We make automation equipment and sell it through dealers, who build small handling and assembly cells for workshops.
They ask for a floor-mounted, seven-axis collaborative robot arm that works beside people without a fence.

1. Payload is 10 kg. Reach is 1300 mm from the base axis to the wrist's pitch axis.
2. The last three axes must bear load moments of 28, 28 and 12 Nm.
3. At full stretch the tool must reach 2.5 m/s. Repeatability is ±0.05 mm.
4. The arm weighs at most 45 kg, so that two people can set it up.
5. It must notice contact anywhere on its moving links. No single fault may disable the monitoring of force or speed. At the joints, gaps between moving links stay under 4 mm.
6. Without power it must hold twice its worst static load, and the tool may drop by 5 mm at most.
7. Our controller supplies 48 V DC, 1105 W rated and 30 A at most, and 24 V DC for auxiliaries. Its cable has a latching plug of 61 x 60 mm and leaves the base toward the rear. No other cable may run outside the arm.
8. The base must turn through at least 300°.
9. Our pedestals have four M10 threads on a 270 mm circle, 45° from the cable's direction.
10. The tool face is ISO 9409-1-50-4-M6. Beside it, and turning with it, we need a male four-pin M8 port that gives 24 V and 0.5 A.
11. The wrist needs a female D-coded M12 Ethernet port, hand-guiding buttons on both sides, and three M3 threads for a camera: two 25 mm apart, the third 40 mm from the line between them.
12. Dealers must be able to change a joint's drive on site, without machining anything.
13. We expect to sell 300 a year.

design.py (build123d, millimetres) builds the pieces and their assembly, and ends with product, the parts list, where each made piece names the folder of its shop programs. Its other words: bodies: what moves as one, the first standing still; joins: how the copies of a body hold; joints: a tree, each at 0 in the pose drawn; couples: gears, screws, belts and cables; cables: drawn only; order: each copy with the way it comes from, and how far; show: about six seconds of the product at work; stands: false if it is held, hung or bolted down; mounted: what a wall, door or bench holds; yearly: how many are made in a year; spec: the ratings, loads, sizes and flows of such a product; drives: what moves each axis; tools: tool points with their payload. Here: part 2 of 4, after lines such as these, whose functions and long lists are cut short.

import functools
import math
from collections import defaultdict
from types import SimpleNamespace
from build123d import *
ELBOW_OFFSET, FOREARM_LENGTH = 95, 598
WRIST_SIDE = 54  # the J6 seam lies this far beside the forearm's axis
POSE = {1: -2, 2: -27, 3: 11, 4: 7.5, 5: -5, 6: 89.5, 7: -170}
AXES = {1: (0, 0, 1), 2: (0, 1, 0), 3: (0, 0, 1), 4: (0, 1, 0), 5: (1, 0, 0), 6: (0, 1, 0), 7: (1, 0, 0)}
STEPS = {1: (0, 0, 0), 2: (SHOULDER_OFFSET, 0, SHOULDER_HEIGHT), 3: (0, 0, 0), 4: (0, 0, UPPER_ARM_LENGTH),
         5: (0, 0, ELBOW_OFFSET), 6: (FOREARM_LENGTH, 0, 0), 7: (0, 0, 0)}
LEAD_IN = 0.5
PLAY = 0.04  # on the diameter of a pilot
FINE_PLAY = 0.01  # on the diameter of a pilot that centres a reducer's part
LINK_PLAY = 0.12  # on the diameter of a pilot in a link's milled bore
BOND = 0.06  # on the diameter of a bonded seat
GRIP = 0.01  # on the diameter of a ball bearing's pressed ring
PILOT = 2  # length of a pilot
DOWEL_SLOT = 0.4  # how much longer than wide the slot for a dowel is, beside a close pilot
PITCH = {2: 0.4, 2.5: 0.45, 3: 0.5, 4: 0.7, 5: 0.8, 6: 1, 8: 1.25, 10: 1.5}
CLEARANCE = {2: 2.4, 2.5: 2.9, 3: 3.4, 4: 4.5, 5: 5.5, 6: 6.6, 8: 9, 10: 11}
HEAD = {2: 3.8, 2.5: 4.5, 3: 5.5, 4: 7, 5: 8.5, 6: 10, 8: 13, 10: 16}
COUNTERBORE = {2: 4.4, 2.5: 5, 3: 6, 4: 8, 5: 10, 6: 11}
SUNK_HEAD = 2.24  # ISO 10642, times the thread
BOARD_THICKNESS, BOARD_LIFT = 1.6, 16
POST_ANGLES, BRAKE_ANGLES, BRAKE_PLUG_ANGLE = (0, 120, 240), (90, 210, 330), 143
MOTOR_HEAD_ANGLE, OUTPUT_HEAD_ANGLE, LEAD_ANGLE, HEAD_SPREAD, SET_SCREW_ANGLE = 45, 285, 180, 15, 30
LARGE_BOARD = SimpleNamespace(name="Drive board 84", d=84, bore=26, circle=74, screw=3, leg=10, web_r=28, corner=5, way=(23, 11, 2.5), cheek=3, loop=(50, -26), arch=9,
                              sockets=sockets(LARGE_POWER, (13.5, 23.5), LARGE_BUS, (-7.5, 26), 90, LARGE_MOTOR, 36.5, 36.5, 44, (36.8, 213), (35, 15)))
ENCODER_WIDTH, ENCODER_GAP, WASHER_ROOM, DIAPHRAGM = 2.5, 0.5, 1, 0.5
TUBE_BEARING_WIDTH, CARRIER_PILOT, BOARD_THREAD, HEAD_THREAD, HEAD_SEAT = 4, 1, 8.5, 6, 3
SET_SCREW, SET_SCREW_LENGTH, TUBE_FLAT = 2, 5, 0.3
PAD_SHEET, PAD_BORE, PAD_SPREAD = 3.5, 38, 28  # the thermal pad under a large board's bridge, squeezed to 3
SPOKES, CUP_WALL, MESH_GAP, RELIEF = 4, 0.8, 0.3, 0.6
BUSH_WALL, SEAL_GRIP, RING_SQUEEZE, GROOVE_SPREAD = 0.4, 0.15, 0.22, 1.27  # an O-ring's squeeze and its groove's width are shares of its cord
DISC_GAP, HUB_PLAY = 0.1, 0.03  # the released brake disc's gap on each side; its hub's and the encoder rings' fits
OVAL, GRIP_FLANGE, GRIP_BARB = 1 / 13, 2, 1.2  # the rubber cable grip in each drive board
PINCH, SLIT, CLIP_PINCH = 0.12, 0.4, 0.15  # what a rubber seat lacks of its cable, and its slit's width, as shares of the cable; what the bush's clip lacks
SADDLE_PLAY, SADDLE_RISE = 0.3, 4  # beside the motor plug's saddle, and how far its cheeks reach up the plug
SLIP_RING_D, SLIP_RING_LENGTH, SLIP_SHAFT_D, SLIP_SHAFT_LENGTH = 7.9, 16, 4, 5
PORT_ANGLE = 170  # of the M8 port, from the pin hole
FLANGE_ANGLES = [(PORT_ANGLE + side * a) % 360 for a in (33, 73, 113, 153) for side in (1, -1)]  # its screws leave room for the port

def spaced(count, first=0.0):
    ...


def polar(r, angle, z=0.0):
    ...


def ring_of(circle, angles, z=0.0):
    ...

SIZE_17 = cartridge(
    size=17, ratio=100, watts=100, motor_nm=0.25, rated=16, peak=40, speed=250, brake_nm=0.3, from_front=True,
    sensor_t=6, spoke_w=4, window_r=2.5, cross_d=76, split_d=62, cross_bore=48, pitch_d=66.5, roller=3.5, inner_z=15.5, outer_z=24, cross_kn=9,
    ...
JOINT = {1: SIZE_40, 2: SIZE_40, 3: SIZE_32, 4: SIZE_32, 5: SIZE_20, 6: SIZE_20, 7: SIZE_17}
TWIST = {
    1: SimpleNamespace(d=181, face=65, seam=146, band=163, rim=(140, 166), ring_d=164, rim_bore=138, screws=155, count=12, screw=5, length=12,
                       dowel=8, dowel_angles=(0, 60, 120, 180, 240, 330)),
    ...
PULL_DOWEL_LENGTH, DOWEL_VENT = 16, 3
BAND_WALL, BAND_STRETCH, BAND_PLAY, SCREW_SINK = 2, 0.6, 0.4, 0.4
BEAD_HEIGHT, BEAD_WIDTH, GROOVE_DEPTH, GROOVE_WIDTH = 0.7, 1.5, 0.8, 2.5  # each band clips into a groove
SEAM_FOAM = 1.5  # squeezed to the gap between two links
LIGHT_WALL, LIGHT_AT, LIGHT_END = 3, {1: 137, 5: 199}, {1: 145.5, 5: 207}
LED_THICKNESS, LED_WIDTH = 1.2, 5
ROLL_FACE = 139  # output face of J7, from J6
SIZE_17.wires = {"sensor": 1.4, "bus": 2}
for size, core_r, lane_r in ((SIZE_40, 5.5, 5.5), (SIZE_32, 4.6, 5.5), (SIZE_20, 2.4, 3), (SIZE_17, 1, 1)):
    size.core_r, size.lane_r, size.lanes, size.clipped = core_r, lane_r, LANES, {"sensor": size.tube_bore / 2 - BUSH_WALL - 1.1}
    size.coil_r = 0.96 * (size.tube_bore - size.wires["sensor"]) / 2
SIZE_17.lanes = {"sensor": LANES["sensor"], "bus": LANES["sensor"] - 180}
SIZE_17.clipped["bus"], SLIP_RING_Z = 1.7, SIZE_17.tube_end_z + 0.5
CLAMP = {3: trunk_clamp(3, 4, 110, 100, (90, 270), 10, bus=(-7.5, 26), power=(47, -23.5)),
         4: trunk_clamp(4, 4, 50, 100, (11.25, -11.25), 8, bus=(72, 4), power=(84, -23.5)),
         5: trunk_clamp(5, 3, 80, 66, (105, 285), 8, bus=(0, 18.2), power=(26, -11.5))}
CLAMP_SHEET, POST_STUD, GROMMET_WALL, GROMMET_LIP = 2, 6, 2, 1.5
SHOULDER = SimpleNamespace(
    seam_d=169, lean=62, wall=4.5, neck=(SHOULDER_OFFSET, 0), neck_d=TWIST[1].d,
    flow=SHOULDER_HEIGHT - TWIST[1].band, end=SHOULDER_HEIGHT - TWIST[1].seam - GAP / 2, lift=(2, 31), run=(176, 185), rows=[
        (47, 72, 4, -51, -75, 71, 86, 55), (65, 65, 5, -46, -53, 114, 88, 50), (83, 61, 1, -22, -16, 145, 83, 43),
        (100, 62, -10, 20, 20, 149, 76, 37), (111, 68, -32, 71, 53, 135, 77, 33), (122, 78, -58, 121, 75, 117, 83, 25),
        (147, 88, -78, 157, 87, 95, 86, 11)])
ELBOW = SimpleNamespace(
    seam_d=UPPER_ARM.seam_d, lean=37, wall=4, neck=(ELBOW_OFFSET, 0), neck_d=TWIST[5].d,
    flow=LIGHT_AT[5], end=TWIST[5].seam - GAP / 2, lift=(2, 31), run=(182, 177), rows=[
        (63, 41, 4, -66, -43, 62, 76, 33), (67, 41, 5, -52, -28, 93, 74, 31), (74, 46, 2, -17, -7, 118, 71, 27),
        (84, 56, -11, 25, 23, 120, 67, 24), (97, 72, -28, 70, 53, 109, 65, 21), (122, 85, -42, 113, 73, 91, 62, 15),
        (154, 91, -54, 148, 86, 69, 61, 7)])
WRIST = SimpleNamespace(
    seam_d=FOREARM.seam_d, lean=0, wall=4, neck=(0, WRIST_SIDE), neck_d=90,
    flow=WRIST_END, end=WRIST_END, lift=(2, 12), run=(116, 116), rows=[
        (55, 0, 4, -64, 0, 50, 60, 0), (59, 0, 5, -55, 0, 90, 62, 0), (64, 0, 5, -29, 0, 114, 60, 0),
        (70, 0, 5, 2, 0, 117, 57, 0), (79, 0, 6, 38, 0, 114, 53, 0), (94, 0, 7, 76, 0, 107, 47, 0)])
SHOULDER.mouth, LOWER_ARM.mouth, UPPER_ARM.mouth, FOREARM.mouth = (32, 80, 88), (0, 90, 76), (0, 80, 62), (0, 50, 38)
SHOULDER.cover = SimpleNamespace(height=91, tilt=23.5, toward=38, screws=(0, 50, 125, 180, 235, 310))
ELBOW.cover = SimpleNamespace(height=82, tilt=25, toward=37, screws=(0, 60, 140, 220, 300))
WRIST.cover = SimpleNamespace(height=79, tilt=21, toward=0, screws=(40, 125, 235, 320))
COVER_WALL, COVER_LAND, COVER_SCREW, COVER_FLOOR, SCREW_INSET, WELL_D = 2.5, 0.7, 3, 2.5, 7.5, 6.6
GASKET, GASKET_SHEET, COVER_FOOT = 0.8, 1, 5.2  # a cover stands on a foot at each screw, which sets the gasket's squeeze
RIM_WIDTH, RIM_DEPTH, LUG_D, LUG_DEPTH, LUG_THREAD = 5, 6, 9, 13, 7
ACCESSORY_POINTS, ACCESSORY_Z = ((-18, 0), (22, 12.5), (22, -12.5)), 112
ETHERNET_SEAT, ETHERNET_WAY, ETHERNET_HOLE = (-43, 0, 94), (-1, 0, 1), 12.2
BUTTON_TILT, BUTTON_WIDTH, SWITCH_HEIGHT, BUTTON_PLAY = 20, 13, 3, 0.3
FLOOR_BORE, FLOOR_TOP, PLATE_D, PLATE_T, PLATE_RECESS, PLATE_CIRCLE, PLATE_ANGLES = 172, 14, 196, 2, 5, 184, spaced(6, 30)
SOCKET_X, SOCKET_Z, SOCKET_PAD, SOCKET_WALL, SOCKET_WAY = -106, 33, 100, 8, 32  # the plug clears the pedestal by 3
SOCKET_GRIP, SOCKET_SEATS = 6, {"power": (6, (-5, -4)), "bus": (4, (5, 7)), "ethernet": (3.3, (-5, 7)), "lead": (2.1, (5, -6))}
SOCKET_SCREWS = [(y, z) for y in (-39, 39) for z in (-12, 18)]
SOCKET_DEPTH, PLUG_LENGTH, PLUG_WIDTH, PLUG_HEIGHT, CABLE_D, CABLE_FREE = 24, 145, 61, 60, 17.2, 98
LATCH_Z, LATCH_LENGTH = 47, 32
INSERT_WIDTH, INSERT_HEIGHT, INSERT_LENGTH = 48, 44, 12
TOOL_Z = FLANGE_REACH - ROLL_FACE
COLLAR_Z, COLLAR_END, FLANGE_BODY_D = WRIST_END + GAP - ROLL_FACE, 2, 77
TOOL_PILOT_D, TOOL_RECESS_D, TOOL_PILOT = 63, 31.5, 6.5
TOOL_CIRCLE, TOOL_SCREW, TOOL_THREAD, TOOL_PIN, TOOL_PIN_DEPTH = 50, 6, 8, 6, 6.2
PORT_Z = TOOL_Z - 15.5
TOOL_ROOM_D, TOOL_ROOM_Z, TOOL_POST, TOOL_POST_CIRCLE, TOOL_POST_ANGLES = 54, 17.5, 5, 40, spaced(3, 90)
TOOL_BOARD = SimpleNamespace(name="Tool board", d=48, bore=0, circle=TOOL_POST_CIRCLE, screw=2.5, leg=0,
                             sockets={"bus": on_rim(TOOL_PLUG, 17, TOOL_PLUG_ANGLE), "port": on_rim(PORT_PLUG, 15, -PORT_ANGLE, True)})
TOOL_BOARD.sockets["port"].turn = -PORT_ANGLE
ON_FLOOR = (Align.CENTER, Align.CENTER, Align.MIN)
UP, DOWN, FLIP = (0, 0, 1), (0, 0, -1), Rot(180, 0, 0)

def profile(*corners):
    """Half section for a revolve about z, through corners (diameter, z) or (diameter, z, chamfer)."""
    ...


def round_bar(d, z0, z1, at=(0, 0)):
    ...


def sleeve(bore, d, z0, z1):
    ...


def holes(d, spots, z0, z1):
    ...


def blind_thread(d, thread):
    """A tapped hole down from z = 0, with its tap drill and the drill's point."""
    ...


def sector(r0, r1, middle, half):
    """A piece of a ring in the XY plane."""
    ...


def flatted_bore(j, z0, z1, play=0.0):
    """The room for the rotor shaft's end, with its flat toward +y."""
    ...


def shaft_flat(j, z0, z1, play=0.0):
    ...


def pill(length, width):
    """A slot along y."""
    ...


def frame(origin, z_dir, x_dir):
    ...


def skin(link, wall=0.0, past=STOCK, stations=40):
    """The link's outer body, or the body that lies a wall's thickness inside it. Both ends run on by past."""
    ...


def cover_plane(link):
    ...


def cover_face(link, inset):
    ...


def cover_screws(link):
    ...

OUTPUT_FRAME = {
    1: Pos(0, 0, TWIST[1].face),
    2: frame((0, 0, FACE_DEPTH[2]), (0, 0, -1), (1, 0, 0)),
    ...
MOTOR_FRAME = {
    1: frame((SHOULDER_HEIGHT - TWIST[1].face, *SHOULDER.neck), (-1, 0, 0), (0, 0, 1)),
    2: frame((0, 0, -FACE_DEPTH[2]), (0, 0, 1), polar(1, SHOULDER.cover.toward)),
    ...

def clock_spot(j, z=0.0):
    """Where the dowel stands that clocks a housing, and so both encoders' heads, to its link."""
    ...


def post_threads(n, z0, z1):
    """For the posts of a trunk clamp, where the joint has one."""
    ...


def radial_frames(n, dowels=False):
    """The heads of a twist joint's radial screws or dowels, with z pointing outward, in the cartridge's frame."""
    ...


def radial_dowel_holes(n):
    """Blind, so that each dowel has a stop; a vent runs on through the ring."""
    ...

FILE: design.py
@functools.cache
def make_base_plate():
    """Closes the base from below"""
    with BuildPart() as part:
        Cylinder(PLATE_D / 2, PLATE_T, align=ON_FLOOR)
        with Locations(*ring_of(PLATE_CIRCLE, PLATE_ANGLES)):
            Hole(CLEARANCE[4] / 2)
    return part.part


def keyhole(d, spot, outward, reach):
    """A round seat that pinches a cable, and the narrow slit by which it goes in."""
    with BuildSketch(mode=Mode.PRIVATE) as seat, Locations(Pos(spot) * Rot(0, 0, outward)):
        Circle((1 - PINCH) * d / 2)
        Rectangle(reach, max(SLIT * d, 0.8), align=(Align.MIN, Align.CENTER))
    return seat.sketch


def make_socket_grip():
    """Is squeezed into the cable way, behind the socket, and keeps the twist of J1 from its contacts"""
    with BuildPart() as part:
        with BuildSketch():
            Circle(SOCKET_WAY / 2 + 0.4)
            for d, (x, y) in SOCKET_SEATS.values():
                add(keyhole(d, (x, y), math.degrees(math.atan2(y, x)), SOCKET_WAY / 2), mode=Mode.SUBTRACT)
        extrude(amount=SOCKET_GRIP)
    return part.part


# ---------------------------------------------------------------- covers, bands and seals

ETHERNET_FRAME = frame(ETHERNET_SEAT, ETHERNET_WAY, (0, 1, 0))


def tapered(d, z0, z1, draft):
    """A round boss or well that widens upward from d."""
    return Solid.make_cone(d / 2, d / 2 + (z1 - z0) * math.tan(math.radians(draft)), z1 - z0, Plane.XY.offset(z0))


def cover_shell(link, bosses=(), cuts=()):
    """A moulded dome cut from the link's skin, in the frame of its seam, with a sunk well for each screw."""
    local, spots, floor = cover_plane(link).location.inverse(), cover_screws(link), GASKET + COVER_FLOOR
    room = (local * skin(link, COVER_WALL)).split(Plane.XY.offset(-1), Keep.TOP)
    for boss in (*(Pos(spot) * tapered(WELL_D + 3.4, -2, 40, 1.5) for spot in spots), *bosses):
        room -= boss
    with BuildPart(mode=Mode.PRIVATE) as part:
        add(local * skin(link))
        split(bisect_by=Plane.XY.offset(GASKET + COVER_LAND), keep=Keep.TOP)
        extrude(part.faces().filter_by(GeomType.PLANE)[0], amount=COVER_LAND)
        add(room, mode=Mode.SUBTRACT)
        with Locations(*spots):
            add(round_bar(COVER_FOOT, 0, GASKET))
            add(tapered(WELL_D, floor, 40, 1), mode=Mode.SUBTRACT)
            Hole(CLEARANCE[COVER_SCREW] / 2)
        for cut in cuts:
            add(cut, mode=Mode.SUBTRACT)
    return part.part


@functools.cache
def make_shoulder_cover():
    return cover_shell(SHOULDER)


@functools.cache
def make_elbow_cover():
    return cover_shell(ELBOW)


def wrist_shell(cuts):
    """With a dished seat for the M12 Ethernet port and three bosses for M3 inserts."""
    local = cover_plane(WRIST).location.inverse()
    bosses = [local * ETHERNET_FRAME * tapered(22, -COVER_WALL, 15, 27),
              *(Pos((local * Pos(*spot, ACCESSORY_Z - 3)).position) * tapered(8, -4.5, 12, 1.5) for spot in ACCESSORY_POINTS)]
    return cover_shell(WRIST, bosses, [local * ETHERNET_FRAME * tapered(19, 0, 20, 27), *cuts])


@functools.cache
def make_wrist_cover():
    cuts = [ETHERNET_FRAME * round_bar(ETHERNET_HOLE, -COVER_WALL - 1, 1),
            *holes(6.5, ACCESSORY_POINTS, ACCESSORY_Z, ACCESSORY_Z + 10), *holes(4, ACCESSORY_POINTS, ACCESSORY_Z - 5.5, ACCESSORY_Z + 1)]
    return wrist_shell([cover_plane(WRIST).location.inverse() * cut for cut in cuts])


def make_cover_gasket(link):
    """Lies between a cover and its link, squeezed by a fifth"""
    spots = cover_screws(link)
    with BuildPart() as part:
        with BuildSketch():
            add(cover_face(link, 1))
            add(cover_face(link, RIM_WIDTH), mode=Mode.SUBTRACT)
            with Locations(*spots):
                Circle(LUG_D / 2)
                Circle(COVER_FOOT / 2 + 0.2, mode=Mode.SUBTRACT)
        extrude(amount=GASKET_SHEET)
    return part.part


def make_seam_seal(d):
    """The dark wiper in the gap between two links: closed-cell foam, greased on the face that runs."""
    with BuildPart() as part:
        with BuildSketch():
            Circle(d / 2 - 0.5)
            Circle(d / 2 - 5, mode=Mode.SUBTRACT)
        extrude(amount=SEAM_FOAM)
    return part.part


def make_band(d, wall, width):
    """A grey silicone band. It is stretched over its link, and its bead drops into the seat's groove."""
    bore, bead = d - 2 * wall - BAND_STRETCH, d - 2 * wall - 2 * BEAD_HEIGHT
    with BuildPart() as part:
        revolve(profile((bore, 0), (d, 0, 0.4), (d, width, 0.4), (bead, width), (bead, width - BEAD_WIDTH), (bore, width - BEAD_WIDTH)), Axis.Z)
    return part.part


def make_light_ring(n):
    """A smoked ring with a recess for its LED strip."""
    d, width = TWIST[n].d, LIGHT_END[n] - LIGHT_AT[n]
    bore, recess = d - 2 * LIGHT_WALL + 0.1, d - 2 * (LIGHT_WALL - LED_THICKNESS) + 0.4
    with BuildPart() as part:
        revolve(profile((bore, 0), (d, 0, 0.3), (d, width, 0.3), (recess, width), (recess, width - LED_WIDTH - 0.5), (bore, width - LED_WIDTH - 0.5)), Axis.Z)
    return part.part


def make_button(button):
    """A hollow silicone key: its rim is pressed into the pocket and sealed with silicone adhesive, and its plunger stands just clear of the switch."""
    def crowned(face, r):
        with BuildPart(mode=Mode.PRIVATE) as block:
            extrude(face, amount=r - button.floor + 1, dir=(0, 0, 1))
            with Locations((0, 0, -button.floor)):
                Cylinder(r, 2 * BUTTON_WIDTH, rotation=(0, 90, 0), mode=Mode.INTERSECT)
        return block.part

    with BuildPart() as part:
        add(crowned(pill(button.length + 0.2, BUTTON_WIDTH + 0.2), button.crown))
        fillet([e for e in part.edges() if e.bounding_box().min.Z > 0.5], 1.2)
        add(crowned(pill(button.length - 4, BUTTON_WIDTH - 3.6), button.crown - 2), mode=Mode.SUBTRACT)
        add(round_bar(4, SWITCH_HEIGHT + BUTTON_PLAY, button.crown - button.floor - 1))
    return part.part


# ---------------------------------------------------------------- tool flange

PORT_FRAME = frame(polar(FLANGE_BODY_D / 2 - 0.5, PORT_ANGLE, PORT_Z), polar(1, PORT_ANGLE), (0, 0, 1))
TOOL_SHOULDER_Z = TOOL_Z - TOOL_PILOT
FLANGE_HEAD_Z = TOOL_SHOULDER_Z - 3


@functools.cache
def make_tool_flange():
    j, collar = SIZE_17, WRIST.neck_d
    with BuildPart() as part:
        revolve(profile(
            (0, TOOL_SHOULDER_Z), (TOOL_RECESS_D, TOOL_SHOULDER_Z), (TOOL_RECESS_D, TOOL_Z, 1), (TOOL_PILOT_D, TOOL_Z, 1), (TOOL_PILOT_D, TOOL_SHOULDER_Z),
            (FLANGE_BODY_D, TOOL_SHOULDER_Z, 1), (FLANGE_BODY_D, COLLAR_END + 2), (FLANGE_BODY_D + 3, COLLAR_END + 1), (collar, COLLAR_END - 1, 1), (collar, COLLAR_Z, LEAD_IN),
            (j.cross_d + 2, COLLAR_Z, LEAD_IN), (j.cross_d + 2, -1), (j.cross_d, 0), (j.split_d, 0, LEAD_IN), (j.split_d, PILOT + 0.5),
            (TOOL_ROOM_D, PILOT + 0.5), (TOOL_ROOM_D, TOOL_ROOM_Z), (0, TOOL_ROOM_Z)), Axis.Z)
        with Locations((0, 0, TOOL_Z)), PolarLocations(TOOL_CIRCLE / 2, 4, 45):
            add(blind_thread(TOOL_SCREW, TOOL_THREAD), mode=Mode.SUBTRACT)
        add(round_bar(TOOL_PIN, TOOL_Z - TOOL_PIN_DEPTH, TOOL_Z, (TOOL_CIRCLE / 2, 0)), mode=Mode.SUBTRACT)
        with Locations(*ring_of(j.out_circle, FLANGE_ANGLES, TOOL_Z)):
            CounterBoreHole(CLEARANCE[j.screw] / 2, COUNTERBORE[j.screw] / 2, TOOL_Z - FLANGE_HEAD_Z, TOOL_Z + 0.5)
        # Spot face and M8 x 1 thread for the port
        add([PORT_FRAME * round_bar(12, 0, 2), PORT_FRAME * round_bar(8, -16, 1)], mode=Mode.SUBTRACT)
        # Dowel hole, and threads for the tool board's posts
        add(holes(j.dowel, ring_of(j.out_circle, [-j.dowel_angle]), -1, 6), mode=Mode.SUBTRACT)
        add([Pos(spot) * Rot(180, 0, 0) * blind_thread(TOOL_BOARD.screw, 4.5) for spot in ring_of(TOOL_POST_CIRCLE, TOOL_POST_ANGLES, TOOL_ROOM_Z)], mode=Mode.SUBTRACT)
    return part.part


# ================================================================ made pieces of a joint cartridge

def sensor_windows(j):
    with BuildSketch(mode=Mode.PRIVATE) as windows:
        Circle(j.rim_r)
        Circle(j.hub_r, mode=Mode.SUBTRACT)
        with PolarLocations(0, SPOKES // 2, angular_range=180):
            Rectangle(j.cross_d, j.spoke_w, mode=Mode.SUBTRACT)
        fillet(windows.vertices(), j.window_r)
    return windows.sketch


def make_torque_sensor(j):
    """Hub, four spokes and rim. The flexspline drives the hub; the rim is bolted to the bearing and the next link."""
    t, pilot, nose = j.sensor_t, j.split_d - FINE_PLAY, j.split_d - LINK_PLAY
    with BuildPart() as part:
        revolve(profile(
            (j.tube_bore, 0, LEAD_IN), (j.lip_d, 0), (j.lip_d, -PILOT), (nose, -PILOT, LEAD_IN), (nose, 0), (j.cross_d, 0, LEAD_IN),
            (j.cross_d, t, LEAD_IN), (pilot, t), (pilot, t + PILOT, LEAD_IN), (j.lip_d, t + PILOT), (j.lip_d, t), (j.boss_d, t, 0.3),
            (j.boss_d, j.boss_z), (j.tube_d + BOND, j.boss_z, LEAD_IN), (j.tube_d + BOND, j.tube_z), (j.tube_bore, j.tube_z)), Axis.Z)
        extrude(sensor_windows(j), amount=t, mode=Mode.SUBTRACT)
        with Locations(*ring_of(j.boss_circle, j.boss_angles)):
            Hole((CLEARANCE[j.boss_screw] if j.from_front else j.boss_screw) / 2)
        with Locations(*ring_of(j.out_circle, j.out_angles)):
            Hole(CLEARANCE[j.screw] / 2)
        with Locations(*ring_of(j.out_circle, [j.dowel_angle])):
            Hole(j.dowel / 2)
    return part.part


def make_clamp_ring(j):
    """Spreads the screws' force over the flexspline's boss, and keeps their heads off its diaphragm. It is no wider than the boss, rounded
    toward the diaphragm, and centred by the cable tube. The smallest is tapped, as its screws come from the sensor's side."""
    bore, top = j.tube_d + 0.2, j.floor_z + j.clamp_t
    with BuildPart() as part:
        revolve(profile((bore, j.floor_z, 0.3), (j.boss_d - 0.2, j.floor_z), (j.boss_d - 0.2, top), (bore, top, 0.3)), Axis.Z)
        fillet(part.edges().group_by(Axis.Z)[0].sort_by(SortBy.LENGTH)[-1], j.clamp_r)
        with Locations(*ring_of(j.boss_circle, j.boss_angles, top)):
            Hole((j.boss_screw if j.from_front else CLEARANCE[j.boss_screw]) / 2)
    return part.part


def make_diaphragm(j):
    """Keeps the gear's grease from the sensor's windows."""
    with BuildPart() as part:
        with BuildSketch(Plane.XY.offset(j.sensor_t)):
            Circle(j.lip_d / 2 - 0.3)
            Circle(j.boss_d / 2 + 0.5, mode=Mode.SUBTRACT)
        extrude(amount=DIAPHRAGM)
    return part.part


def make_front_plate(j):
    """Carries the front rotor bearing and the shaft seal, and centres the motor on the circular spline."""
    nose, seat, neck, seal_end = j.plate_z - PILOT, j.ball_d - GRIP, min(j.seal_d, j.ball_d) - 2.5, j.plate_z - PILOT + j.seal_w
    with BuildPart() as part:
        revolve(profile(
            (j.seal_d, nose, LEAD_IN), (j.cross_bore - FINE_PLAY, nose, LEAD_IN), (j.cross_bore - FINE_PLAY, j.plate_z), (j.flange_d, j.plate_z, LEAD_IN),
            (j.flange_d, j.flange_z, LEAD_IN), (j.stator_d - PLAY, j.flange_z), (j.stator_d - PLAY, j.plate_end_z, LEAD_IN),
            (seat, j.plate_end_z, LEAD_IN), (seat, j.front_bearing_z), (neck, j.front_bearing_z), (neck, seal_end), (j.seal_d, seal_end)), Axis.Z)
        with Locations((0, 0, j.plate_z)), PolarLocations(j.spline_circle / 2, j.spline_count):
            Hole(CLEARANCE[j.mount_screw] / 2)
    return part.part


def lead_way(j, inset=0.0):
    """The slot in a housing's back that lets the motor's plug through."""
    length, width, corner = j.board.way
    with BuildSketch(mode=Mode.PRIVATE) as slot, PolarLocations(j.lead_r, 1, LEAD_ANGLE):
        RectangleRounded(width - 2 * inset, length - 2 * inset, corner - inset)
    return slot.face()

def make_motor_housing(j):
    stack_end, seat_end, pilot_end = j.stack_z + j.stack, j.rear_bearing_z + j.ball_w + WASHER_ROOM, j.mount_z + j.mount_web + 2
    with BuildPart() as part:
        revolve(profile(
            (j.stator_d, j.flange_z, LEAD_IN), (j.flange_d, j.flange_z, LEAD_IN), (j.flange_d, j.mount_z, 0.3), (j.housing_d - LINK_PLAY, j.mount_z),
            (j.housing_d - LINK_PLAY, pilot_end), (j.housing_d - RELIEF, pilot_end + 1), (j.housing_d - RELIEF, j.back_z, LEAD_IN),
            (j.neck_d, j.back_z, LEAD_IN), (j.neck_d, seat_end), (j.ball_d + PLAY / 2, seat_end), (j.ball_d + PLAY / 2, j.rear_bearing_z, LEAD_IN),
            (j.stator_d - 4, j.rear_bearing_z), (j.stator_d - 4, stack_end), (j.stator_d, stack_end)), Axis.Z)
        with Locations(*ring_of(j.spline_circle, j.mount_angles, j.mount_z)):
            Hole(CLEARANCE[j.mount_screw] / 2)
        with Locations(clock_spot(j, j.mount_z)):
            Hole(j.dowel / 2)
        with Locations(*ring_of(j.spline_circle, j.tie_angles, j.mount_z)):
            CounterBoreHole(CLEARANCE[j.screw] / 2, COUNTERBORE[j.screw] / 2, j.screw + 0.5)
        # Threads for the brake, and the way for the motor's lead
        add(holes(j.brake_screw, ring_of(j.brake_circle, BRAKE_ANGLES), j.rear_bearing_z, j.back_z), mode=Mode.SUBTRACT)
        extrude(Pos(0, 0, j.back_z) * lead_way(j), amount=j.back_z - j.rear_bearing_z + 0.3, dir=(0, 0, -1), mode=Mode.SUBTRACT)
    return part.part


def make_plug_saddle(j):
    """Slides into the brake's notch, astride the motor's lead, and stands on the housing. It holds the motor's plug between its cheeks,
    under the socket, so that the board mates with it as it comes down."""
    seat, inner = j.board_z - j.motor_plug.height, j.notch_r + SADDLE_PLAY
    with BuildPart() as part:
        with BuildSketch(Plane.XY.offset(j.back_z)):
            Circle((min(j.brake_d, j.housing_d) - RELIEF) / 2)
            with PolarLocations(inner + 15, 1, LEAD_ANGLE):
                RectangleRounded(30, j.saddle_w, 2, mode=Mode.INTERSECT)
            with PolarLocations(0, 1, LEAD_ANGLE):
                Rectangle(-2 * j.board.sockets["motor"].x + j.lead_d + 1, j.lead_d + 1, mode=Mode.SUBTRACT)
        extrude(amount=seat + SADDLE_RISE - j.back_z)
        gap = j.saddle_w - 2 * j.board.cheek
        with BuildSketch(Plane.YZ):
            Polygon((-gap / 2, seat), (gap / 2, seat), (gap / 2, seat + SADDLE_RISE - 1), (gap / 2 + 0.5, seat + SADDLE_RISE),
                    (-gap / 2 - 0.5, seat + SADDLE_RISE), (-gap / 2, seat + SADDLE_RISE - 1), align=None)
        extrude(amount=j.brake_d, both=True, mode=Mode.SUBTRACT)
    return part.part


def make_rotor_shaft(j):
    """Hollow. A flat at the front drives the wave generator; one at the back drives the brake's hub, which stops on a shoulder,
    and the encoder ring. The land under the shaft seal is hardened."""
    end, seat, journal, collar = j.shaft_end_z, j.seat_d + j.grip, j.journal_d + GRIP, j.rotor_seat_d + 3
    ramp = (j.journal_d - j.seat_d) / 2
    with BuildPart() as part:
        revolve(profile(
            (j.shaft_bore, j.shaft_z), (seat, j.shaft_z, 0.3), (seat, j.cup_end_z - ramp), (journal, j.cup_end_z), (journal, j.plate_end_z),
            (j.rotor_seat_d - BOND, j.plate_end_z), (j.rotor_seat_d - BOND, j.stack_z - 3), (collar, j.stack_z - 3), (collar, j.stack_z - 1),
            (j.rotor_seat_d - BOND, j.stack_z - 1), (j.rotor_seat_d - BOND, j.rear_bearing_z, 0.3), (journal, j.rear_bearing_z),
            (journal, j.hub_z, 0.2), (seat, j.hub_z), (seat, end, 0.3), (j.shaft_bore, end)), Axis.Z)
        add([shaft_flat(j, j.shaft_z, j.cup_end_z), shaft_flat(j, j.hub_z, end)], mode=Mode.SUBTRACT)
    return part.part


def make_cable_tube(j):
    """Turns with the output, shields the harness from the rotor, and drives the output encoder's ring by a flat. Ground and chromed for its seal."""
    with BuildPart() as part:
        revolve(profile((j.tube_bore, j.tube_z), (j.tube_d, j.tube_z, 0.3), (j.tube_d, j.tube_end_z, 0.3), (j.tube_bore, j.tube_end_z)), Axis.Z)
        with Locations((j.tube_d / 2 - TUBE_FLAT + 1, 0, j.set_screw_z)):
            Box(2, j.tube_d, 2 * SET_SCREW, mode=Mode.SUBTRACT)
    return part.part


def carrier_windows(j, inset=0.0):
    """The room between a carrier's legs."""
    with BuildSketch(mode=Mode.PRIVATE) as windows:
        Circle(j.carrier_d / 2 + j.board.corner + 1)
        Circle(j.board.web_r + inset, mode=Mode.SUBTRACT)
        with PolarLocations(0, len(POST_ANGLES)):
            Rectangle(j.carrier_d, j.board.leg + 2 * inset, align=(Align.MIN, Align.CENTER), mode=Mode.SUBTRACT)
        if inset < j.board.corner:
            fillet([v for v in windows.vertices() if Vector(v).length < j.board.web_r + inset + 1], j.board.corner - inset)
    return windows.sketch


def leg_bore(board):
    return board.circle - board.screw - 4.5


def make_board_carrier(j):
    """Stands on three legs in the brake's recess. It holds the bearing at the cable tube's free end, carries the drive board,
    and leads the bridge's heat to the housing."""
    bore, inside, d = j.tube_bearing[2] + PLAY / 2, leg_bore(j.board), j.carrier_d - PLAY / 2
    with BuildPart() as part:
        revolve(profile((inside, j.brake_end_z, 0.3), (d, j.brake_end_z, 0.3), (d, j.board_z, 0.3), (inside, j.board_z, 0.3), (inside, j.tube_end_z),
                        (bore, j.tube_end_z, 0.3), (bore, j.tube_bearing_z, 0.3), (inside, j.tube_bearing_z)), Axis.Z)
        extrude(Pos(0, 0, j.brake_end_z) * carrier_windows(j), amount=BOARD_LIFT, dir=UP, mode=Mode.SUBTRACT)
        with Locations(*ring_of(j.board.circle, POST_ANGLES, j.board_z)):
            Hole(CLEARANCE[j.board.screw] / 2)
    return part.part


def make_mount_ring(n):
    """Joins a twist joint's housing to the skirt of the link that slides over it."""
    j, t = JOINT[n], TWIST[n]
    low, high, back, d = t.rim[0] - t.face, t.rim[1] - t.face, j.mount_z + j.mount_web, t.ring_d - LINK_PLAY
    front = [(t.rim_bore, j.mount_z), (t.rim_bore, low, LEAD_IN)] if low < j.mount_z else []
    rear = [(t.rim_bore, high, LEAD_IN), (t.rim_bore, back)] if high > back else []
    with BuildPart() as part:
        revolve(profile((j.housing_d, j.mount_z, LEAD_IN), *front, (d, low, LEAD_IN), (d, high, 1), *rear, (j.housing_d, back, LEAD_IN)), Axis.Z)
        with Locations(*ring_of(j.spline_circle, j.mount_angles, back)):
            Hole(CLEARANCE[j.mount_screw] / 2)
        with Locations(clock_spot(j, j.mount_z)):
            Hole(j.dowel / 2)
        add([place * round_bar(t.screw, (t.rim_bore - t.d) / 2, 0) for place in radial_frames(n)], mode=Mode.SUBTRACT)
        add([*radial_dowel_holes(n), *post_threads(n, j.mount_z, back)], mode=Mode.SUBTRACT)
    return part.part


def board_bore(board, more=0.0):
    """Oval, so that the grip can't turn in it."""
    return pill(board.bore * (1 + OVAL) + 2 * more, board.bore * (1 - OVAL) + 2 * more)


def make_cable_grip(j):
    """Snaps into the drive board between a flange and a barb, and pinches each cable in a round seat, so that neither twist nor pull reaches the plugs.
    That of J7 holds the slip ring."""
    with BuildPart() as part:
        extrude(Pos(0, 0, BOARD_THICKNESS) * board_bore(j.board, 1), amount=GRIP_FLANGE, dir=UP)
        extrude(board_bore(j.board, 0.15), amount=BOARD_THICKNESS, dir=UP)
        extrude(board_bore(j.board, 0.6), amount=GRIP_BARB, dir=DOWN)
        chamfer(part.edges().group_by(Axis.Z)[0], 0.8)
        with BuildSketch():
            if j.from_front:
                Circle(SLIP_RING_D / 2 - 0.2)
            else:
                add([keyhole(d, polar(j.lane_r, j.lanes[kind]), j.lanes[kind], j.board.bore) for kind, d in j.wires.items()])
        extrude(amount=BOARD_THICKNESS + GRIP_FLANGE, both=True, mode=Mode.SUBTRACT)
    return part.part


def make_trunk_clamp(n):
    """A strip from post to post, with an eye for each trunk's grommet."""
    clamp = CLAMP[n]
    spots = [clamp.posts[0], *(spot for _, spot in clamp.eyes.values()), clamp.posts[1]]
    with BuildPart() as part:
        with BuildSketch():
            for a, b in zip(spots, spots[1:]):
                with Locations((a + b) / 2):
                    SlotCenterToCenter((b - a).length, clamp.width, rotation=math.degrees(math.atan2((b - a).Y, (b - a).X)))
            for d, spot in clamp.eyes.values():
                with Locations(spot):
                    Circle(d / 2 + GROMMET_WALL + 3)
                    Circle(d / 2 + GROMMET_WALL, mode=Mode.SUBTRACT)
            with Locations(*clamp.posts):
                Circle(CLEARANCE[clamp.screw] / 2, mode=Mode.SUBTRACT)
        extrude(amount=CLAMP_SHEET)
    return part.part


def make_board(board, angles=POST_ANGLES):
    """The bare circuit board."""
    with BuildPart() as part:
        Cylinder(board.d / 2, BOARD_THICKNESS, align=ON_FLOOR)
        if board.bore:
            extrude(board_bore(board), amount=BOARD_THICKNESS, dir=UP, mode=Mode.SUBTRACT)
        with Locations(*ring_of(board.circle, angles)):
            Hole(board.screw / 2 + 0.1)
        for socket in (socket for socket in board.sockets.values() if socket.plug.pins):
            with Locations(socket_frame(socket)), Locations(*socket.plug.pins):
                Hole(socket.plug.pin_d / 2)
    return part.part


# ================================================================ bought parts

def turned(*corners):
    with BuildPart() as part:
        revolve(profile(*corners), Axis.Z)
    return part.part


def make_ring(bore, d, z0, z1):
    return turned((bore, z0), (d, z0), (d, z1), (bore, z1))


def hex_prism(flats, z0, z1):
    corners = [polar(flats / math.sqrt(3), a, z0) for a in spaced(6)]
    return Solid.extrude(Face(Wire.make_polygon(corners)), (0, 0, z1 - z0))


def make_cap_screw(d, length):
    """ISO 4762"""
    with BuildPart() as part:
        revolve(profile((0, -length), (d, -length, 0.1 * d), (d, 0), (HEAD[d], 0), (HEAD[d], d, 0.08 * d), (0, d)), Axis.Z)
        add(hex_prism({2: 1.5, 2.5: 2, 3: 2.5, 4: 3, 5: 4, 6: 5, 8: 6, 10: 8}[d], 0.45 * d, d), mode=Mode.SUBTRACT)
    return part.part


def make_sunk_screw(d, length):
    """ISO 10642"""
    with BuildPart() as part:
        revolve(profile((0, -length), (d, -length, 0.1 * d), (d, (1 - SUNK_HEAD) * d / 2), (SUNK_HEAD * d, 0), (0, 0)), Axis.Z)
        add(hex_prism({4: 2.5, 5: 3}[d], -0.44 * d, 0), mode=Mode.SUBTRACT)
    return part.part


def make_button_screw(d, length):
    """ISO 7380"""
    with BuildPart() as part:
        revolve(profile((0, -length), (d, -length, 0.1 * d), (d, 0), (1.9 * d, 0), (1.9 * d, 0.3), (1.6 * d, 0.28 * d), (0.8 * d, 0.55 * d), (0, 0.55 * d)), Axis.Z)
        add(hex_prism(2.5, 0.2 * d, d), mode=Mode.SUBTRACT)
    return part.part


def make_dowel(d, length):
    """ISO 2338"""
    return turned((0, 0), (d, 0, 0.1 * d), (d, length, 0.1 * d), (0, length))


def make_pull_dowel(d):
    """ISO 8735, m6, with a thread to draw it by. It goes in with retaining compound, and the band covers it."""
    return turned((0, -PULL_DOWEL_LENGTH), (d + GRIP, -PULL_DOWEL_LENGTH, 0.1 * d), (d + GRIP, 0, 0.3), (d / 2, 0), (d / 2, -d), (0, -d))


def make_set_screw(d, length):
    """ISO 4026"""
    with BuildPart() as part:
        revolve(profile((0, -length), (d, -length, 0.12 * d), (d, 0), (0, 0)), Axis.Z)
        add(hex_prism(0.45 * d, -d, 0), mode=Mode.SUBTRACT)
    return part.part


def make_o_ring(bore, cord):
    with BuildPart() as part:
        Torus((bore + cord) / 2, cord / 2)
    return part.part


def make_post(d, length, thread, stud):
    """Hexagon stand-off, male and female."""
    with BuildPart() as part:
        add([hex_prism({2.5: 4.5, 3: 5.5, 4: 7}[d], 0, length), round_bar(d, -stud, 0)])
        add(round_bar(d, length - thread, length), mode=Mode.SUBTRACT)
    return part.part


def make_grommet(d):
    """Split, and tight on its cable and in the plate's eye."""
    bore, neck, top = (1 - PINCH) * d, d + 2 * GROMMET_WALL + 0.3, CLAMP_SHEET + GROMMET_LIP
    return turned((bore, -GROMMET_LIP), (neck + 1.2, -GROMMET_LIP, 0.9), (neck + 1.2, 0), (neck, 0), (neck, CLAMP_SHEET),
                  (neck + 2.4, CLAMP_SHEET), (neck + 2.4, top, 0.5), (bore, top))


def make_slip_case():
    return turned((SLIP_SHAFT_D + 0.1, 0), (SLIP_RING_D, 0, 0.4), (SLIP_RING_D, SLIP_RING_LENGTH, 0.4), (0, SLIP_RING_LENGTH),
                  (0, SLIP_RING_LENGTH - 2), (SLIP_SHAFT_D + 0.1, SLIP_RING_LENGTH - 2))


def make_slip_rotor():
    return turned((0, -SLIP_SHAFT_LENGTH), (SLIP_SHAFT_D, -SLIP_SHAFT_LENGTH, 0.3), (SLIP_SHAFT_D, SLIP_RING_LENGTH - 2.1), (0, SLIP_RING_LENGTH - 2.1))


def make_ball_ring(bore, d, width, outer):
    """One ring of a thin-section ball bearing; the outer one includes balls and shields."""
    split_d, rim = bore + 0.32 * (d - bore), d - 0.3 * (d - bore)
    track = [(split_d + 0.06 * outer - deep, share * width) for deep, share in ((0, 0.35), (0.8, 0.5), (0, 0.65))]
    if not outer:
        return turned((bore, 0, 0.2), (split_d, 0), *track, (split_d, width), (bore, width, 0.2))
    return turned((split_d + 0.06, 0.3), (rim, 0.3), (rim, 0), (d, 0, 0.2), (d, width, 0.2), (rim, width),
                  (rim, width - 0.3), (split_d + 0.06, width - 0.3), *track[::-1])


def raceway(j, play):
    half = 0.7 * j.roller
    return [(j.pitch_d + play, j.roller_z - half), (j.pitch_d + play + 2 * half, j.roller_z), (j.pitch_d + play, j.roller_z + half)]


def ring_groove(j, bore, z, inward):
    """The corners of an O-ring's groove at the mouth of a bore, from the face to the bore."""
    floor, d = z + inward * (1 - RING_SQUEEZE) * j.cord, bore + 2 * GROOVE_SPREAD * j.cord
    return [(d, z), (d, floor), (bore, floor, 0.15)]


def inner_threads(j):
    """The inner ring's tapped holes: size, places and where they end. They stay behind the raceway, but in the smallest size they run right through."""
    ties, mounts = (ring_of(j.spline_circle, angles) for angles in (j.tie_angles, j.mount_angles))
    return [(j.screw, ties, j.inner_z)] if j.from_front else [(j.screw, ties, j.outer_z + 1.5), (j.mount_screw, mounts, j.outer_z + 1.5)]


def make_cross_inner(j):
    """Inner ring of the crossed roller bearing, with its rollers, and a flange that reaches over the outer ring's back."""
    inner = j.pitch_d - 0.06
    back = [(inner, j.race_z, 0.3)] if j.from_front else [(inner, j.outer_z + 1), (j.spline_d, j.outer_z + 1), (j.spline_d, j.race_z, 0.3)]
    with BuildPart() as part:
        revolve(profile((j.cross_bore, j.inner_z, LEAD_IN), (inner, j.inner_z), *raceway(j, -0.06), *back, *ring_groove(j, j.cross_bore, j.race_z, -1)), Axis.Z)
        for d, spots, end in inner_threads(j):
            add(holes(d, spots, end, j.race_z), mode=Mode.SUBTRACT)
        if j.from_front:
            add(holes(CLEARANCE[j.mount_screw], ring_of(j.spline_circle, j.mount_angles), j.inner_z, j.race_z), mode=Mode.SUBTRACT)
    return part.part


def make_cross_outer(j):
    """Its holes pass outside the raceway; those of the smallest size are tapped, and end before it.
    The sensor's pilot alone centres it; the dowel lines up the screw holes, in a radial slot."""
    t, step, spots = j.sensor_t, j.inner_z - 0.5, ring_of(j.out_circle, j.out_angles)
    with BuildPart() as part:
        revolve(profile(*ring_groove(j, j.split_d, t, 1)[::-1], (j.cross_d, t, 0.3), (j.cross_d, j.outer_z, 0.3), (j.pitch_d, j.outer_z), *raceway(j, 0)[::-1],
                        (j.pitch_d, step), (j.split_d, step)), Axis.Z)
        add(holes(j.screw, spots, t, step - 0.5) if j.from_front else holes(CLEARANCE[j.screw], spots, t, j.outer_z), mode=Mode.SUBTRACT)
        with BuildSketch(Plane.XY.offset(t)), PolarLocations(j.out_circle / 2, 1, j.dowel_angle):
            SlotCenterToCenter(DOWEL_SLOT, j.dowel + PLAY)
        extrude(amount=7, mode=Mode.SUBTRACT)
    return part.part


def make_circular_spline(j):
    bore, pilot, floor = j.cup_d + MESH_GAP, j.cross_bore - FINE_PLAY, j.plate_z - PILOT - 0.3
    with BuildPart() as part:
        revolve(profile((bore, j.race_z - PILOT), (pilot, j.race_z - PILOT, 0.3), (pilot, j.race_z), (j.spline_d, j.race_z, 0.3), (j.spline_d, j.plate_z, 0.3),
                        *ring_groove(j, j.cross_bore, j.plate_z, -1), (j.cross_bore, floor), (bore, floor)), Axis.Z)
        with Locations((0, 0, j.plate_z)), PolarLocations(j.spline_circle / 2, j.spline_count):
            Hole(CLEARANCE[j.mount_screw] / 2)
    return part.part


def make_flexspline(j):
    boss, floor, inside = j.boss_d - FINE_PLAY, j.floor_z, j.cup_d - 2 * CUP_WALL
    with BuildPart() as part:
        revolve(profile((j.boss_bore, j.boss_z), (boss, j.boss_z, 0.3), (boss, floor - CUP_WALL), (j.cup_d, floor - CUP_WALL, 1.2), (j.cup_d, j.cup_end_z),
                        (inside, j.cup_end_z), (inside, floor, 0.8), (j.boss_bore, floor)), Axis.Z)
        add(holes(CLEARANCE[j.boss_screw], ring_of(j.boss_circle, j.boss_angles), j.boss_z, floor), mode=Mode.SUBTRACT)
    return part.part


def make_wave_generator(j):
    cam, hub, face, seal_end = j.cup_d - 2 * CUP_WALL - MESH_GAP, j.seat_d + 7, j.race_z - PILOT, j.cam_z + j.seal_w
    with BuildPart() as part:
        revolve(profile((j.tube_seal_d, j.cam_z, 0.3), (hub, j.cam_z), (hub, face + 2), (0.75 * cam, face + 2), (0.75 * cam, face), (cam, face, 0.5),
                        (cam, j.cup_end_z - 0.3, 0.5), (j.journal_d + 1, j.cup_end_z - 0.3), (j.journal_d + 1, j.cup_end_z - 1.5), (j.tube_d + 1.5, j.cup_end_z - 1.5),
                        (j.tube_d + 1.5, seal_end), (j.tube_seal_d, seal_end)), Axis.Z)
        add(flatted_bore(j, j.shaft_z, j.cup_end_z), mode=Mode.SUBTRACT)
    return part.part


def make_lip_seal(bore, d, width):
    band, lip, case = d - 0.3 * (d - bore), bore + 0.35 * (d - bore), d + SEAL_GRIP
    return turned((bore - 0.2, 0.2), (lip, 0.2), (lip, width - 1), (band, width - 1), (band, 0), (case, 0), (case, width), (bore + 0.6, width), (bore - 0.2, 0.8))


def make_bush(j):
    """Lines the sensor's bore and the tube's mouth. Its clips hold the leads that end there, so that no pull or twist reaches gauges or plug."""
    d, bore, end = j.tube_bore - 2 * BOND, j.tube_bore - 2 * BUSH_WALL, j.tube_z + 3
    clips = [(j.wires[kind], polar(r, j.lanes[kind])) for kind, r in j.clipped.items()]
    with BuildPart() as part:
        revolve(profile((bore, -1, 0.5), (j.tube_d, -1), (j.tube_d, 0), (d, 0), (d, end, 0.2), (bore, end)), Axis.Z)
        add([round_bar(wire + 1.2, -0.5, j.tube_z - 0.5, spot) for wire, spot in clips])
        add([round_bar(wire - CLIP_PINCH, -1, j.tube_z, spot) for wire, spot in clips], mode=Mode.SUBTRACT)
    return part.part


def make_stator(j):
    """Laminated stack with its potted end windings."""
    end, bore, d = j.stack_z + j.stack, j.stator_bore + 2, j.stator_d - 6
    return turned((j.stator_bore, j.stack_z), (bore, j.stack_z), (bore, j.stack_z - j.winding), (d, j.stack_z - j.winding, 1), (d, j.stack_z),
                  (j.stator_d - BOND, j.stack_z), (j.stator_d - BOND, end), (d, end), (d, end + j.winding, 1), (bore, end + j.winding), (bore, end), (j.stator_bore, end))


def make_rotor(j):
    return make_ring(j.rotor_seat_d, j.stator_bore - 1, j.stack_z - 1, j.stack_z + j.stack + 1)


def brake_disc_d(j):
    return min(j.brake_circle - CLEARANCE[j.brake_screw], 2 * j.notch_r) - 2.5


def head_screws(j, angle):
    return ring_of(2 * j.head_r, (angle - HEAD_SPREAD, angle + HEAD_SPREAD))


def make_brake(j):
    """Pressure plate, armature, springs and coil, drawn released. Its back carries the encoder heads, and centres the board's carrier in a recess.
    An open notch takes the motor's lead, plug and saddle."""
    bore, room, pilot, rim = j.seat_d + 7, brake_disc_d(j) + 1, j.neck_d - PLAY, j.brake_end_z + CARRIER_PILOT
    plate, armature = j.disc_z[0] - DISC_GAP, j.disc_z[1] + DISC_GAP
    with BuildPart() as part:
        revolve(profile((j.journal_d + 1, j.back_z - 1.5), (pilot, j.back_z - 1.5, 0.3), (pilot, j.back_z), (j.brake_d, j.back_z, 0.3), (j.brake_d, rim, 0.2),
                        (j.carrier_d, rim, 0.2), (j.carrier_d, j.brake_end_z), (bore, j.brake_end_z), (bore, armature), (room, armature), (room, plate), (bore, plate),
                        (bore, j.back_z + 0.6), (j.journal_d + 1, j.back_z + 0.6)), Axis.Z)
        add(holes(CLEARANCE[j.brake_screw], ring_of(j.brake_circle, BRAKE_ANGLES), j.back_z, rim), mode=Mode.SUBTRACT)
        add(holes(COUNTERBORE[j.brake_screw], ring_of(j.brake_circle, BRAKE_ANGLES), j.brake_end_z - j.brake_screw - 0.5, rim), mode=Mode.SUBTRACT)
        with BuildSketch(Plane.XY.offset(j.back_z)), PolarLocations(j.notch_r + 15, 1, LEAD_ANGLE):
            RectangleRounded(30, j.saddle_w + 2 * SADDLE_PLAY, 2)
        extrude(amount=rim - j.back_z, mode=Mode.SUBTRACT)
        add(holes(j.board.screw, ring_of(j.board.circle, POST_ANGLES), j.brake_end_z - BOARD_THREAD, j.brake_end_z), mode=Mode.SUBTRACT)
        for angle in (MOTOR_HEAD_ANGLE, OUTPUT_HEAD_ANGLE):
            add(holes(j.head_screw, head_screws(j, angle), j.brake_end_z - HEAD_THREAD, j.brake_end_z), mode=Mode.SUBTRACT)
    return part.part


def hub_outline(j, z0, z1, play=0.0):
    return round_bar(j.seat_d + 6 + play, z0, z1) & hex_prism(j.seat_d + 4 + play, z0, z1)


def make_brake_hub(j):
    """Slides onto the shaft's flat, up to its shoulder; the encoder ring holds it there."""
    with BuildPart() as part:
        add(hub_outline(j, j.hub_z, j.motor_ring_z))
        add(flatted_bore(j, j.hub_z, j.motor_ring_z, j.grip + HUB_PLAY), mode=Mode.SUBTRACT)
    return part.part


def make_brake_disc(j):
    """Floats on the hub's six flats, so that the armature clamps it on both faces and no spring force reaches the rotor's bearings."""
    with BuildPart() as part:
        add(round_bar(brake_disc_d(j), *j.disc_z))
        add(hub_outline(j, *j.disc_z, 2 * HUB_PLAY), mode=Mode.SUBTRACT)
    return part.part


def make_motor_ring(j):
    with BuildPart() as part:
        add(round_bar(j.encoder_d, j.motor_ring_z, j.shaft_end_z))
        add(flatted_bore(j, j.motor_ring_z, j.shaft_end_z, j.grip + HUB_PLAY), mode=Mode.SUBTRACT)
    return part.part


def set_screw_frame(j):
    return frame((j.tube_d / 2 - TUBE_FLAT + SET_SCREW_LENGTH, 0, j.set_screw_z), (1, 0, 0), UP)


def make_output_ring(j):
    """The track, on a hub that runs in the carrier's bearing and is fixed to the cable tube by a set screw."""
    bore, journal, hub = j.tube_d + HUB_PLAY, j.tube_bearing[1] + GRIP, j.tube_bearing[2] + 1
    track_end, hub_end = j.output_ring_z + ENCODER_WIDTH, j.tube_bearing_z - 0.4
    with BuildPart() as part:
        revolve(profile((bore, j.output_ring_z, LEAD_IN), (j.encoder_d, j.output_ring_z), (j.encoder_d, track_end), (hub, track_end), (hub, hub_end),
                        (journal + 1.5, hub_end), (journal + 1.5, j.tube_bearing_z), (journal, j.tube_bearing_z), (journal, j.tube_end_z, 0.3), (bore, j.tube_end_z)), Axis.Z)
        add(set_screw_frame(j) * round_bar(SET_SCREW, -SET_SCREW_LENGTH - 1, 2), mode=Mode.SUBTRACT)
    return part.part


def make_read_head(j, angle, top):
    with BuildPart() as part:
        extrude(Pos(0, 0, j.brake_end_z) * sector(j.encoder_d / 2 + 0.5, j.head_r + 3.5, angle, HEAD_SPREAD + 12), amount=top - j.brake_end_z, dir=UP)
        add(holes(CLEARANCE[j.head_screw], head_screws(j, angle), j.brake_end_z, top), mode=Mode.SUBTRACT)
        add(holes(COUNTERBORE[j.head_screw], head_screws(j, angle), j.brake_end_z + HEAD_SEAT, top + 1), mode=Mode.SUBTRACT)
    return part.part


def make_thermal_pad():
    with BuildPart() as part:
        extrude(sector(PAD_BORE / 2, LARGE_BOARD.web_r, LEAD_ANGLE, PAD_SPREAD), amount=PAD_SHEET, dir=UP)
    return part.part


def make_board_plug(plug):
    """The socket on z = 0, and the plug in it."""
    with BuildPart() as part:
        if plug.flat:
            with Locations((-plug.length / 6, 0)):
                Box(2 * plug.length / 3, plug.width, plug.height, align=ON_FLOOR)
            with Locations((0, 0, plug.height / 2)):
                Box(plug.length, plug.width - 0.6, plug.height - 0.6)
        else:
            Box(plug.length, plug.width, 2 * plug.height / 3, align=ON_FLOOR)
            Box(plug.length - 0.6, plug.width - 0.6, plug.height, align=ON_FLOOR)
    return part.part


def socket_frame(socket):
    """Where a plug stands on its board, with z away from the board."""
    return Pos(socket.x, socket.y, 0 if socket.under else BOARD_THICKNESS) * Rot(0, 0, socket.turn) * (FLIP if socket.under else Location())


def make_gauges(j):
    """A flexible circuit with the amplifiers; its eight gauges fold down onto the spokes' flanks."""
    with BuildPart() as part:
        add(sleeve(2 * j.gauge_r - 3, 2 * (j.gauge_r + j.gauge_w) - 3, -0.8, 0))
        with PolarLocations(j.gauge_r, SPOKES), Locations(*((0, side * (j.spoke_w / 2 + 0.15), -0.4) for side in (1, -1))):
            Box(2, 0.3, j.sensor_t - 1, align=ON_FLOOR)
    return part.part


def make_socket():
    """The flanged housing for the arm cable's plug; z points out of the base."""
    with BuildPart() as part:
        with BuildSketch(), Locations((0, 2)):
            RectangleRounded(SOCKET_PAD - 6, 50, 4)
        extrude(amount=6)
        with BuildSketch(Plane.XY.offset(6)):
            RectangleRounded(PLUG_WIDTH + 5, 52, 6)
        with BuildSketch(Plane.XY.offset(SOCKET_DEPTH)):
            RectangleRounded(PLUG_WIDTH - 4, 52, 6)
        loft()
        with BuildSketch(Plane.XY.offset(SOCKET_DEPTH)):
            RectangleRounded(INSERT_WIDTH, INSERT_HEIGHT, 5)
        extrude(amount=-INSERT_LENGTH, mode=Mode.SUBTRACT)
        with Locations(*SOCKET_SCREWS):
            Hole(CLEARANCE[4] / 2)
    return part.part


def make_plug(male):
    """Insert, latch collar, hood and cable gland; z runs from the mating face to the cable."""
    with BuildPart() as part:
        with BuildSketch(Plane.XY.offset(INSERT_LENGTH)):
            RectangleRounded(PLUG_WIDTH - 5, PLUG_HEIGHT - 5, 10)
        extrude(amount=50)
        with BuildSketch(Plane.XY.offset(INSERT_LENGTH)):
            RectangleRounded(INSERT_WIDTH + 0.1, INSERT_HEIGHT + 0.1, 5.05)
        extrude(amount=-INSERT_LENGTH if male else INSERT_LENGTH, mode=Mode.ADD if male else Mode.SUBTRACT)
        with BuildSketch(Plane.XY.offset(18)):
            RectangleRounded(PLUG_WIDTH, PLUG_HEIGHT, 12)
            RectangleRounded(PLUG_WIDTH - 6, PLUG_HEIGHT - 6, 10, mode=Mode.SUBTRACT)
        extrude(amount=30)
        with BuildSketch(Plane.XY.offset(62)):
            RectangleRounded(PLUG_WIDTH - 5, PLUG_HEIGHT - 5, 10)
        with BuildSketch(Plane.XY.offset(90)):
            RectangleRounded(42, 42, 18)
        loft()
        add([round_bar(36, 90, 120), hex_prism(39, 95, 105), hex_prism(38, 116, 132)])
        # The latch's bow on top of the hood, with its thumb ribs
        with BuildSketch(Plane.XZ.offset(-PLUG_HEIGHT / 2)), Locations((0, LATCH_Z)):
            Ellipse(PLUG_WIDTH / 2 - 11, LATCH_LENGTH)
            Ellipse(PLUG_WIDTH / 2 - 17, LATCH_LENGTH - 6, mode=Mode.SUBTRACT)
            Rectangle(PLUG_WIDTH, LATCH_LENGTH, align=(Align.CENTER, Align.MAX), mode=Mode.SUBTRACT)
            with Locations((0, 11)), GridLocations(0, 5, 1, 4):
                Rectangle(12, 2.5)
        extrude(amount=14)
        revolve(profile((0, 111), (40, 111, 1), (40, 116), (37, 116), (37, 138), (32, PLUG_LENGTH - 2), (26, PLUG_LENGTH), (0, PLUG_LENGTH)), Axis.Z)
    return part.part


def make_ethernet_port():
    """M12 female, D-coded, for a 12.2 panel hole."""
    with BuildPart() as part:
        add([round_bar(12, -8, 0), hex_prism(15, 0, 3), round_bar(14, 3, 13)])
        add(sleeve(8.2, 11, 5, 13), mode=Mode.SUBTRACT)
        add(holes(1.2, ring_of(5, spaced(4, 45)), 8, 13), mode=Mode.SUBTRACT)
    return part.part


def make_port_nut():
    with BuildPart() as part:
        add(hex_prism(15, 0, 3))
        Hole(6)
    return part.part


def make_tool_port():
    """M8 male, four pins, with an M8 x 1 stem."""
    with BuildPart() as part:
        add([round_bar(8, -10, 0), hex_prism(10, 0, 2.5), round_bar(8, 2.5, 8)])
        add(round_bar(5.6, 3, 8), mode=Mode.SUBTRACT)
        add(holes(1, ring_of(3.4, (0, 70, 180, 290)), 2.5, 7))
    return part.part


def make_in_line(d, length):
    """A coupler or fuse holder that lies in a cable's run."""
    return turned((0, -length / 2), (d, -length / 2, 1.5), (d, length / 2, 1.5), (0, length / 2))


def make_switch():
    with BuildPart() as part:
        Box(6, 6, SWITCH_HEIGHT - 0.6, align=ON_FLOOR)
        Cylinder(1.75, SWITCH_HEIGHT, align=ON_FLOOR)
    return part.part



LINKS = ("base", "shoulder", "lower arm", "upper arm", "elbow", "forearm", "wrist", "flange")
CHAIN = [Rot(0, 0, 180)]
for n in AXES:
    CHAIN.append(CHAIN[-1] * Pos(STEPS[n]) * Location((0, 0, 0), AXES[n], POSE[n]))
AT = {"base": CHAIN[0],
      "shoulder": CHAIN[1] * frame(STEPS[2], (0, 1, 0), (0, 0, -1)),
      "lower arm": CHAIN[2] * frame((0, 0, 0), (0, -1, 0), (0, 0, 1)),
      "upper arm": CHAIN[3] * frame(STEPS[4], (0, 1, 0), (0, 0, -1)),
      "elbow": CHAIN[4] * frame((0, 0, 0), (0, -1, 0), (1, 0, 0)),
      "forearm": CHAIN[5] * frame((FOREARM_LENGTH, WRIST_SIDE, 0), (0, 1, 0), (-1, 0, 0)),
      "wrist": CHAIN[6] * frame((0, WRIST_SIDE, 0), (0, -1, 0), (1, 0, 0)),
      "flange": CHAIN[7] * frame((ROLL_FACE, 0, 0), (1, 0, 0), (0, 1, 0))}
MOTOR_LINK = {1: "shoulder", 2: "shoulder", 3: "upper arm", 4: "elbow", 5: "forearm", 6: "wrist", 7: "wrist"}
OUTPUT_LINK = {1: "base", 2: "lower arm", 3: "lower arm", 4: "upper arm", 5: "elbow", 6: "forearm", 7: "flange"}
MOTOR_AT = {n: AT[MOTOR_LINK[n]] * MOTOR_FRAME[n] for n in AXES}
OUTPUT_AT = {n: AT[OUTPUT_LINK[n]] * OUTPUT_FRAME[n] for n in AXES}

pieces, makers, places, BOARDS = {}, {}, defaultdict(list), {}
bodies, joins, drives, couples = defaultdict(list, {link: [] for link in LINKS}), [], [], []


def point(place, spot=(0, 0, 0)):
    return (place * Pos(spot)).position


def way(place, direction=UP):
    return point(place, direction) - point(place)


def listed(vector):
    return [round(v, 4) for v in vector]


def made(name, maker, material, finish, *sizes, **words):
    pieces[name] = {"folder": name.lower().replace(" ", "_"), "material": material, "finish": finish, **words}
    makers[name] = functools.partial(maker, *sizes)
    return name


def bought(name, maker, sold_as, *sizes, **words):
    pieces[name] = {"bought": sold_as, **words}
    makers[name] = functools.partial(maker, *sizes)
    return name


def copies(name):
    shape = makers[name]()
    return [place * shape for place in places[name]]


def put(name, body, place):
    places[name].append(place)
    bodies[body].append(f"{name}-{len(places[name])}")
    return bodies[body][-1]


def screws(d, length, body, heads, standard="ISO4762", **words):
    """Class 12.9 cap screws, 10.9 sunk and button screws; all but the covers' go in with thread locker, which also seals the tapped holes."""
    kind, maker = {"ISO4762": ("Screw", make_cap_screw), "ISO10642": ("Sunk screw", make_sunk_screw), "ISO7380": ("Button screw", make_button_screw)}[standard]
    name = bought(f"{kind} M{d}x{length}", maker, f"{standard} M{d}x{length}", d, length, **words)
    return [put(name, body, head) for head in heads]


def dowel_pin(d, length, body, middle):
    return put(bought(f"Dowel {d}x{length}", make_dowel, f"ISO2338 {d}x{length}", d, length), body, middle * Pos(0, 0, -length / 2))


def heads_on(place, circle, angles, z, turn=Location()):
    return [place * Pos(spot) * turn for spot in ring_of(circle, angles, z)]


def thread(d, start, end, male=False, pitch=None):
    return {"male": male, "d": d, "pitch": pitch or PITCH[d], "from": listed(start), "to": listed(end)}


def tapped(d, spots, z0, z1):
    return [thread(d, (s.X, s.Y, z0), (s.X, s.Y, z1)) for s in spots]


def post(d, length, deep, stud=4):
    threads = [thread(d, (0, 0, 0), (0, 0, -stud), male=True), thread(d, (0, 0, length), (0, 0, length - deep))]
    return bought(f"Post M{d}x{length}", make_post, f"hexagon stand-off M{d} x {length}, male and female", d, length, deep, stud,
                  material="brass", finish="brass", threads=threads)

def step(what, place=None, direction=UP, travel=200):
    what = [what] if isinstance(what, str) else list(what)
    return {"put": what} if place is None else {"put": what, "from": listed(way(place, direction)), "travel": travel}


def group(name, *steps):
    return {"group": name, "steps": list(steps)}


def fit_plugs(board, size, body, place):
    """Solders a board's sockets on; each is drawn with its plug in it. Returns the steps."""
    sides = {False: [], True: []}
    for socket in size.sockets.values():
        name = bought(socket.plug.name, make_board_plug, socket.plug.sold_as, socket.plug, material="PA6", finish="#e8e0c8 plastic")
        sides[socket.under].append(put(name, body, place * socket_frame(socket)))
    joins.extend([copy, board, "solder"] for side in sides.values() for copy in side)
    return [step(board), step(sides[False], place), step(sides[True], place, DOWN)]
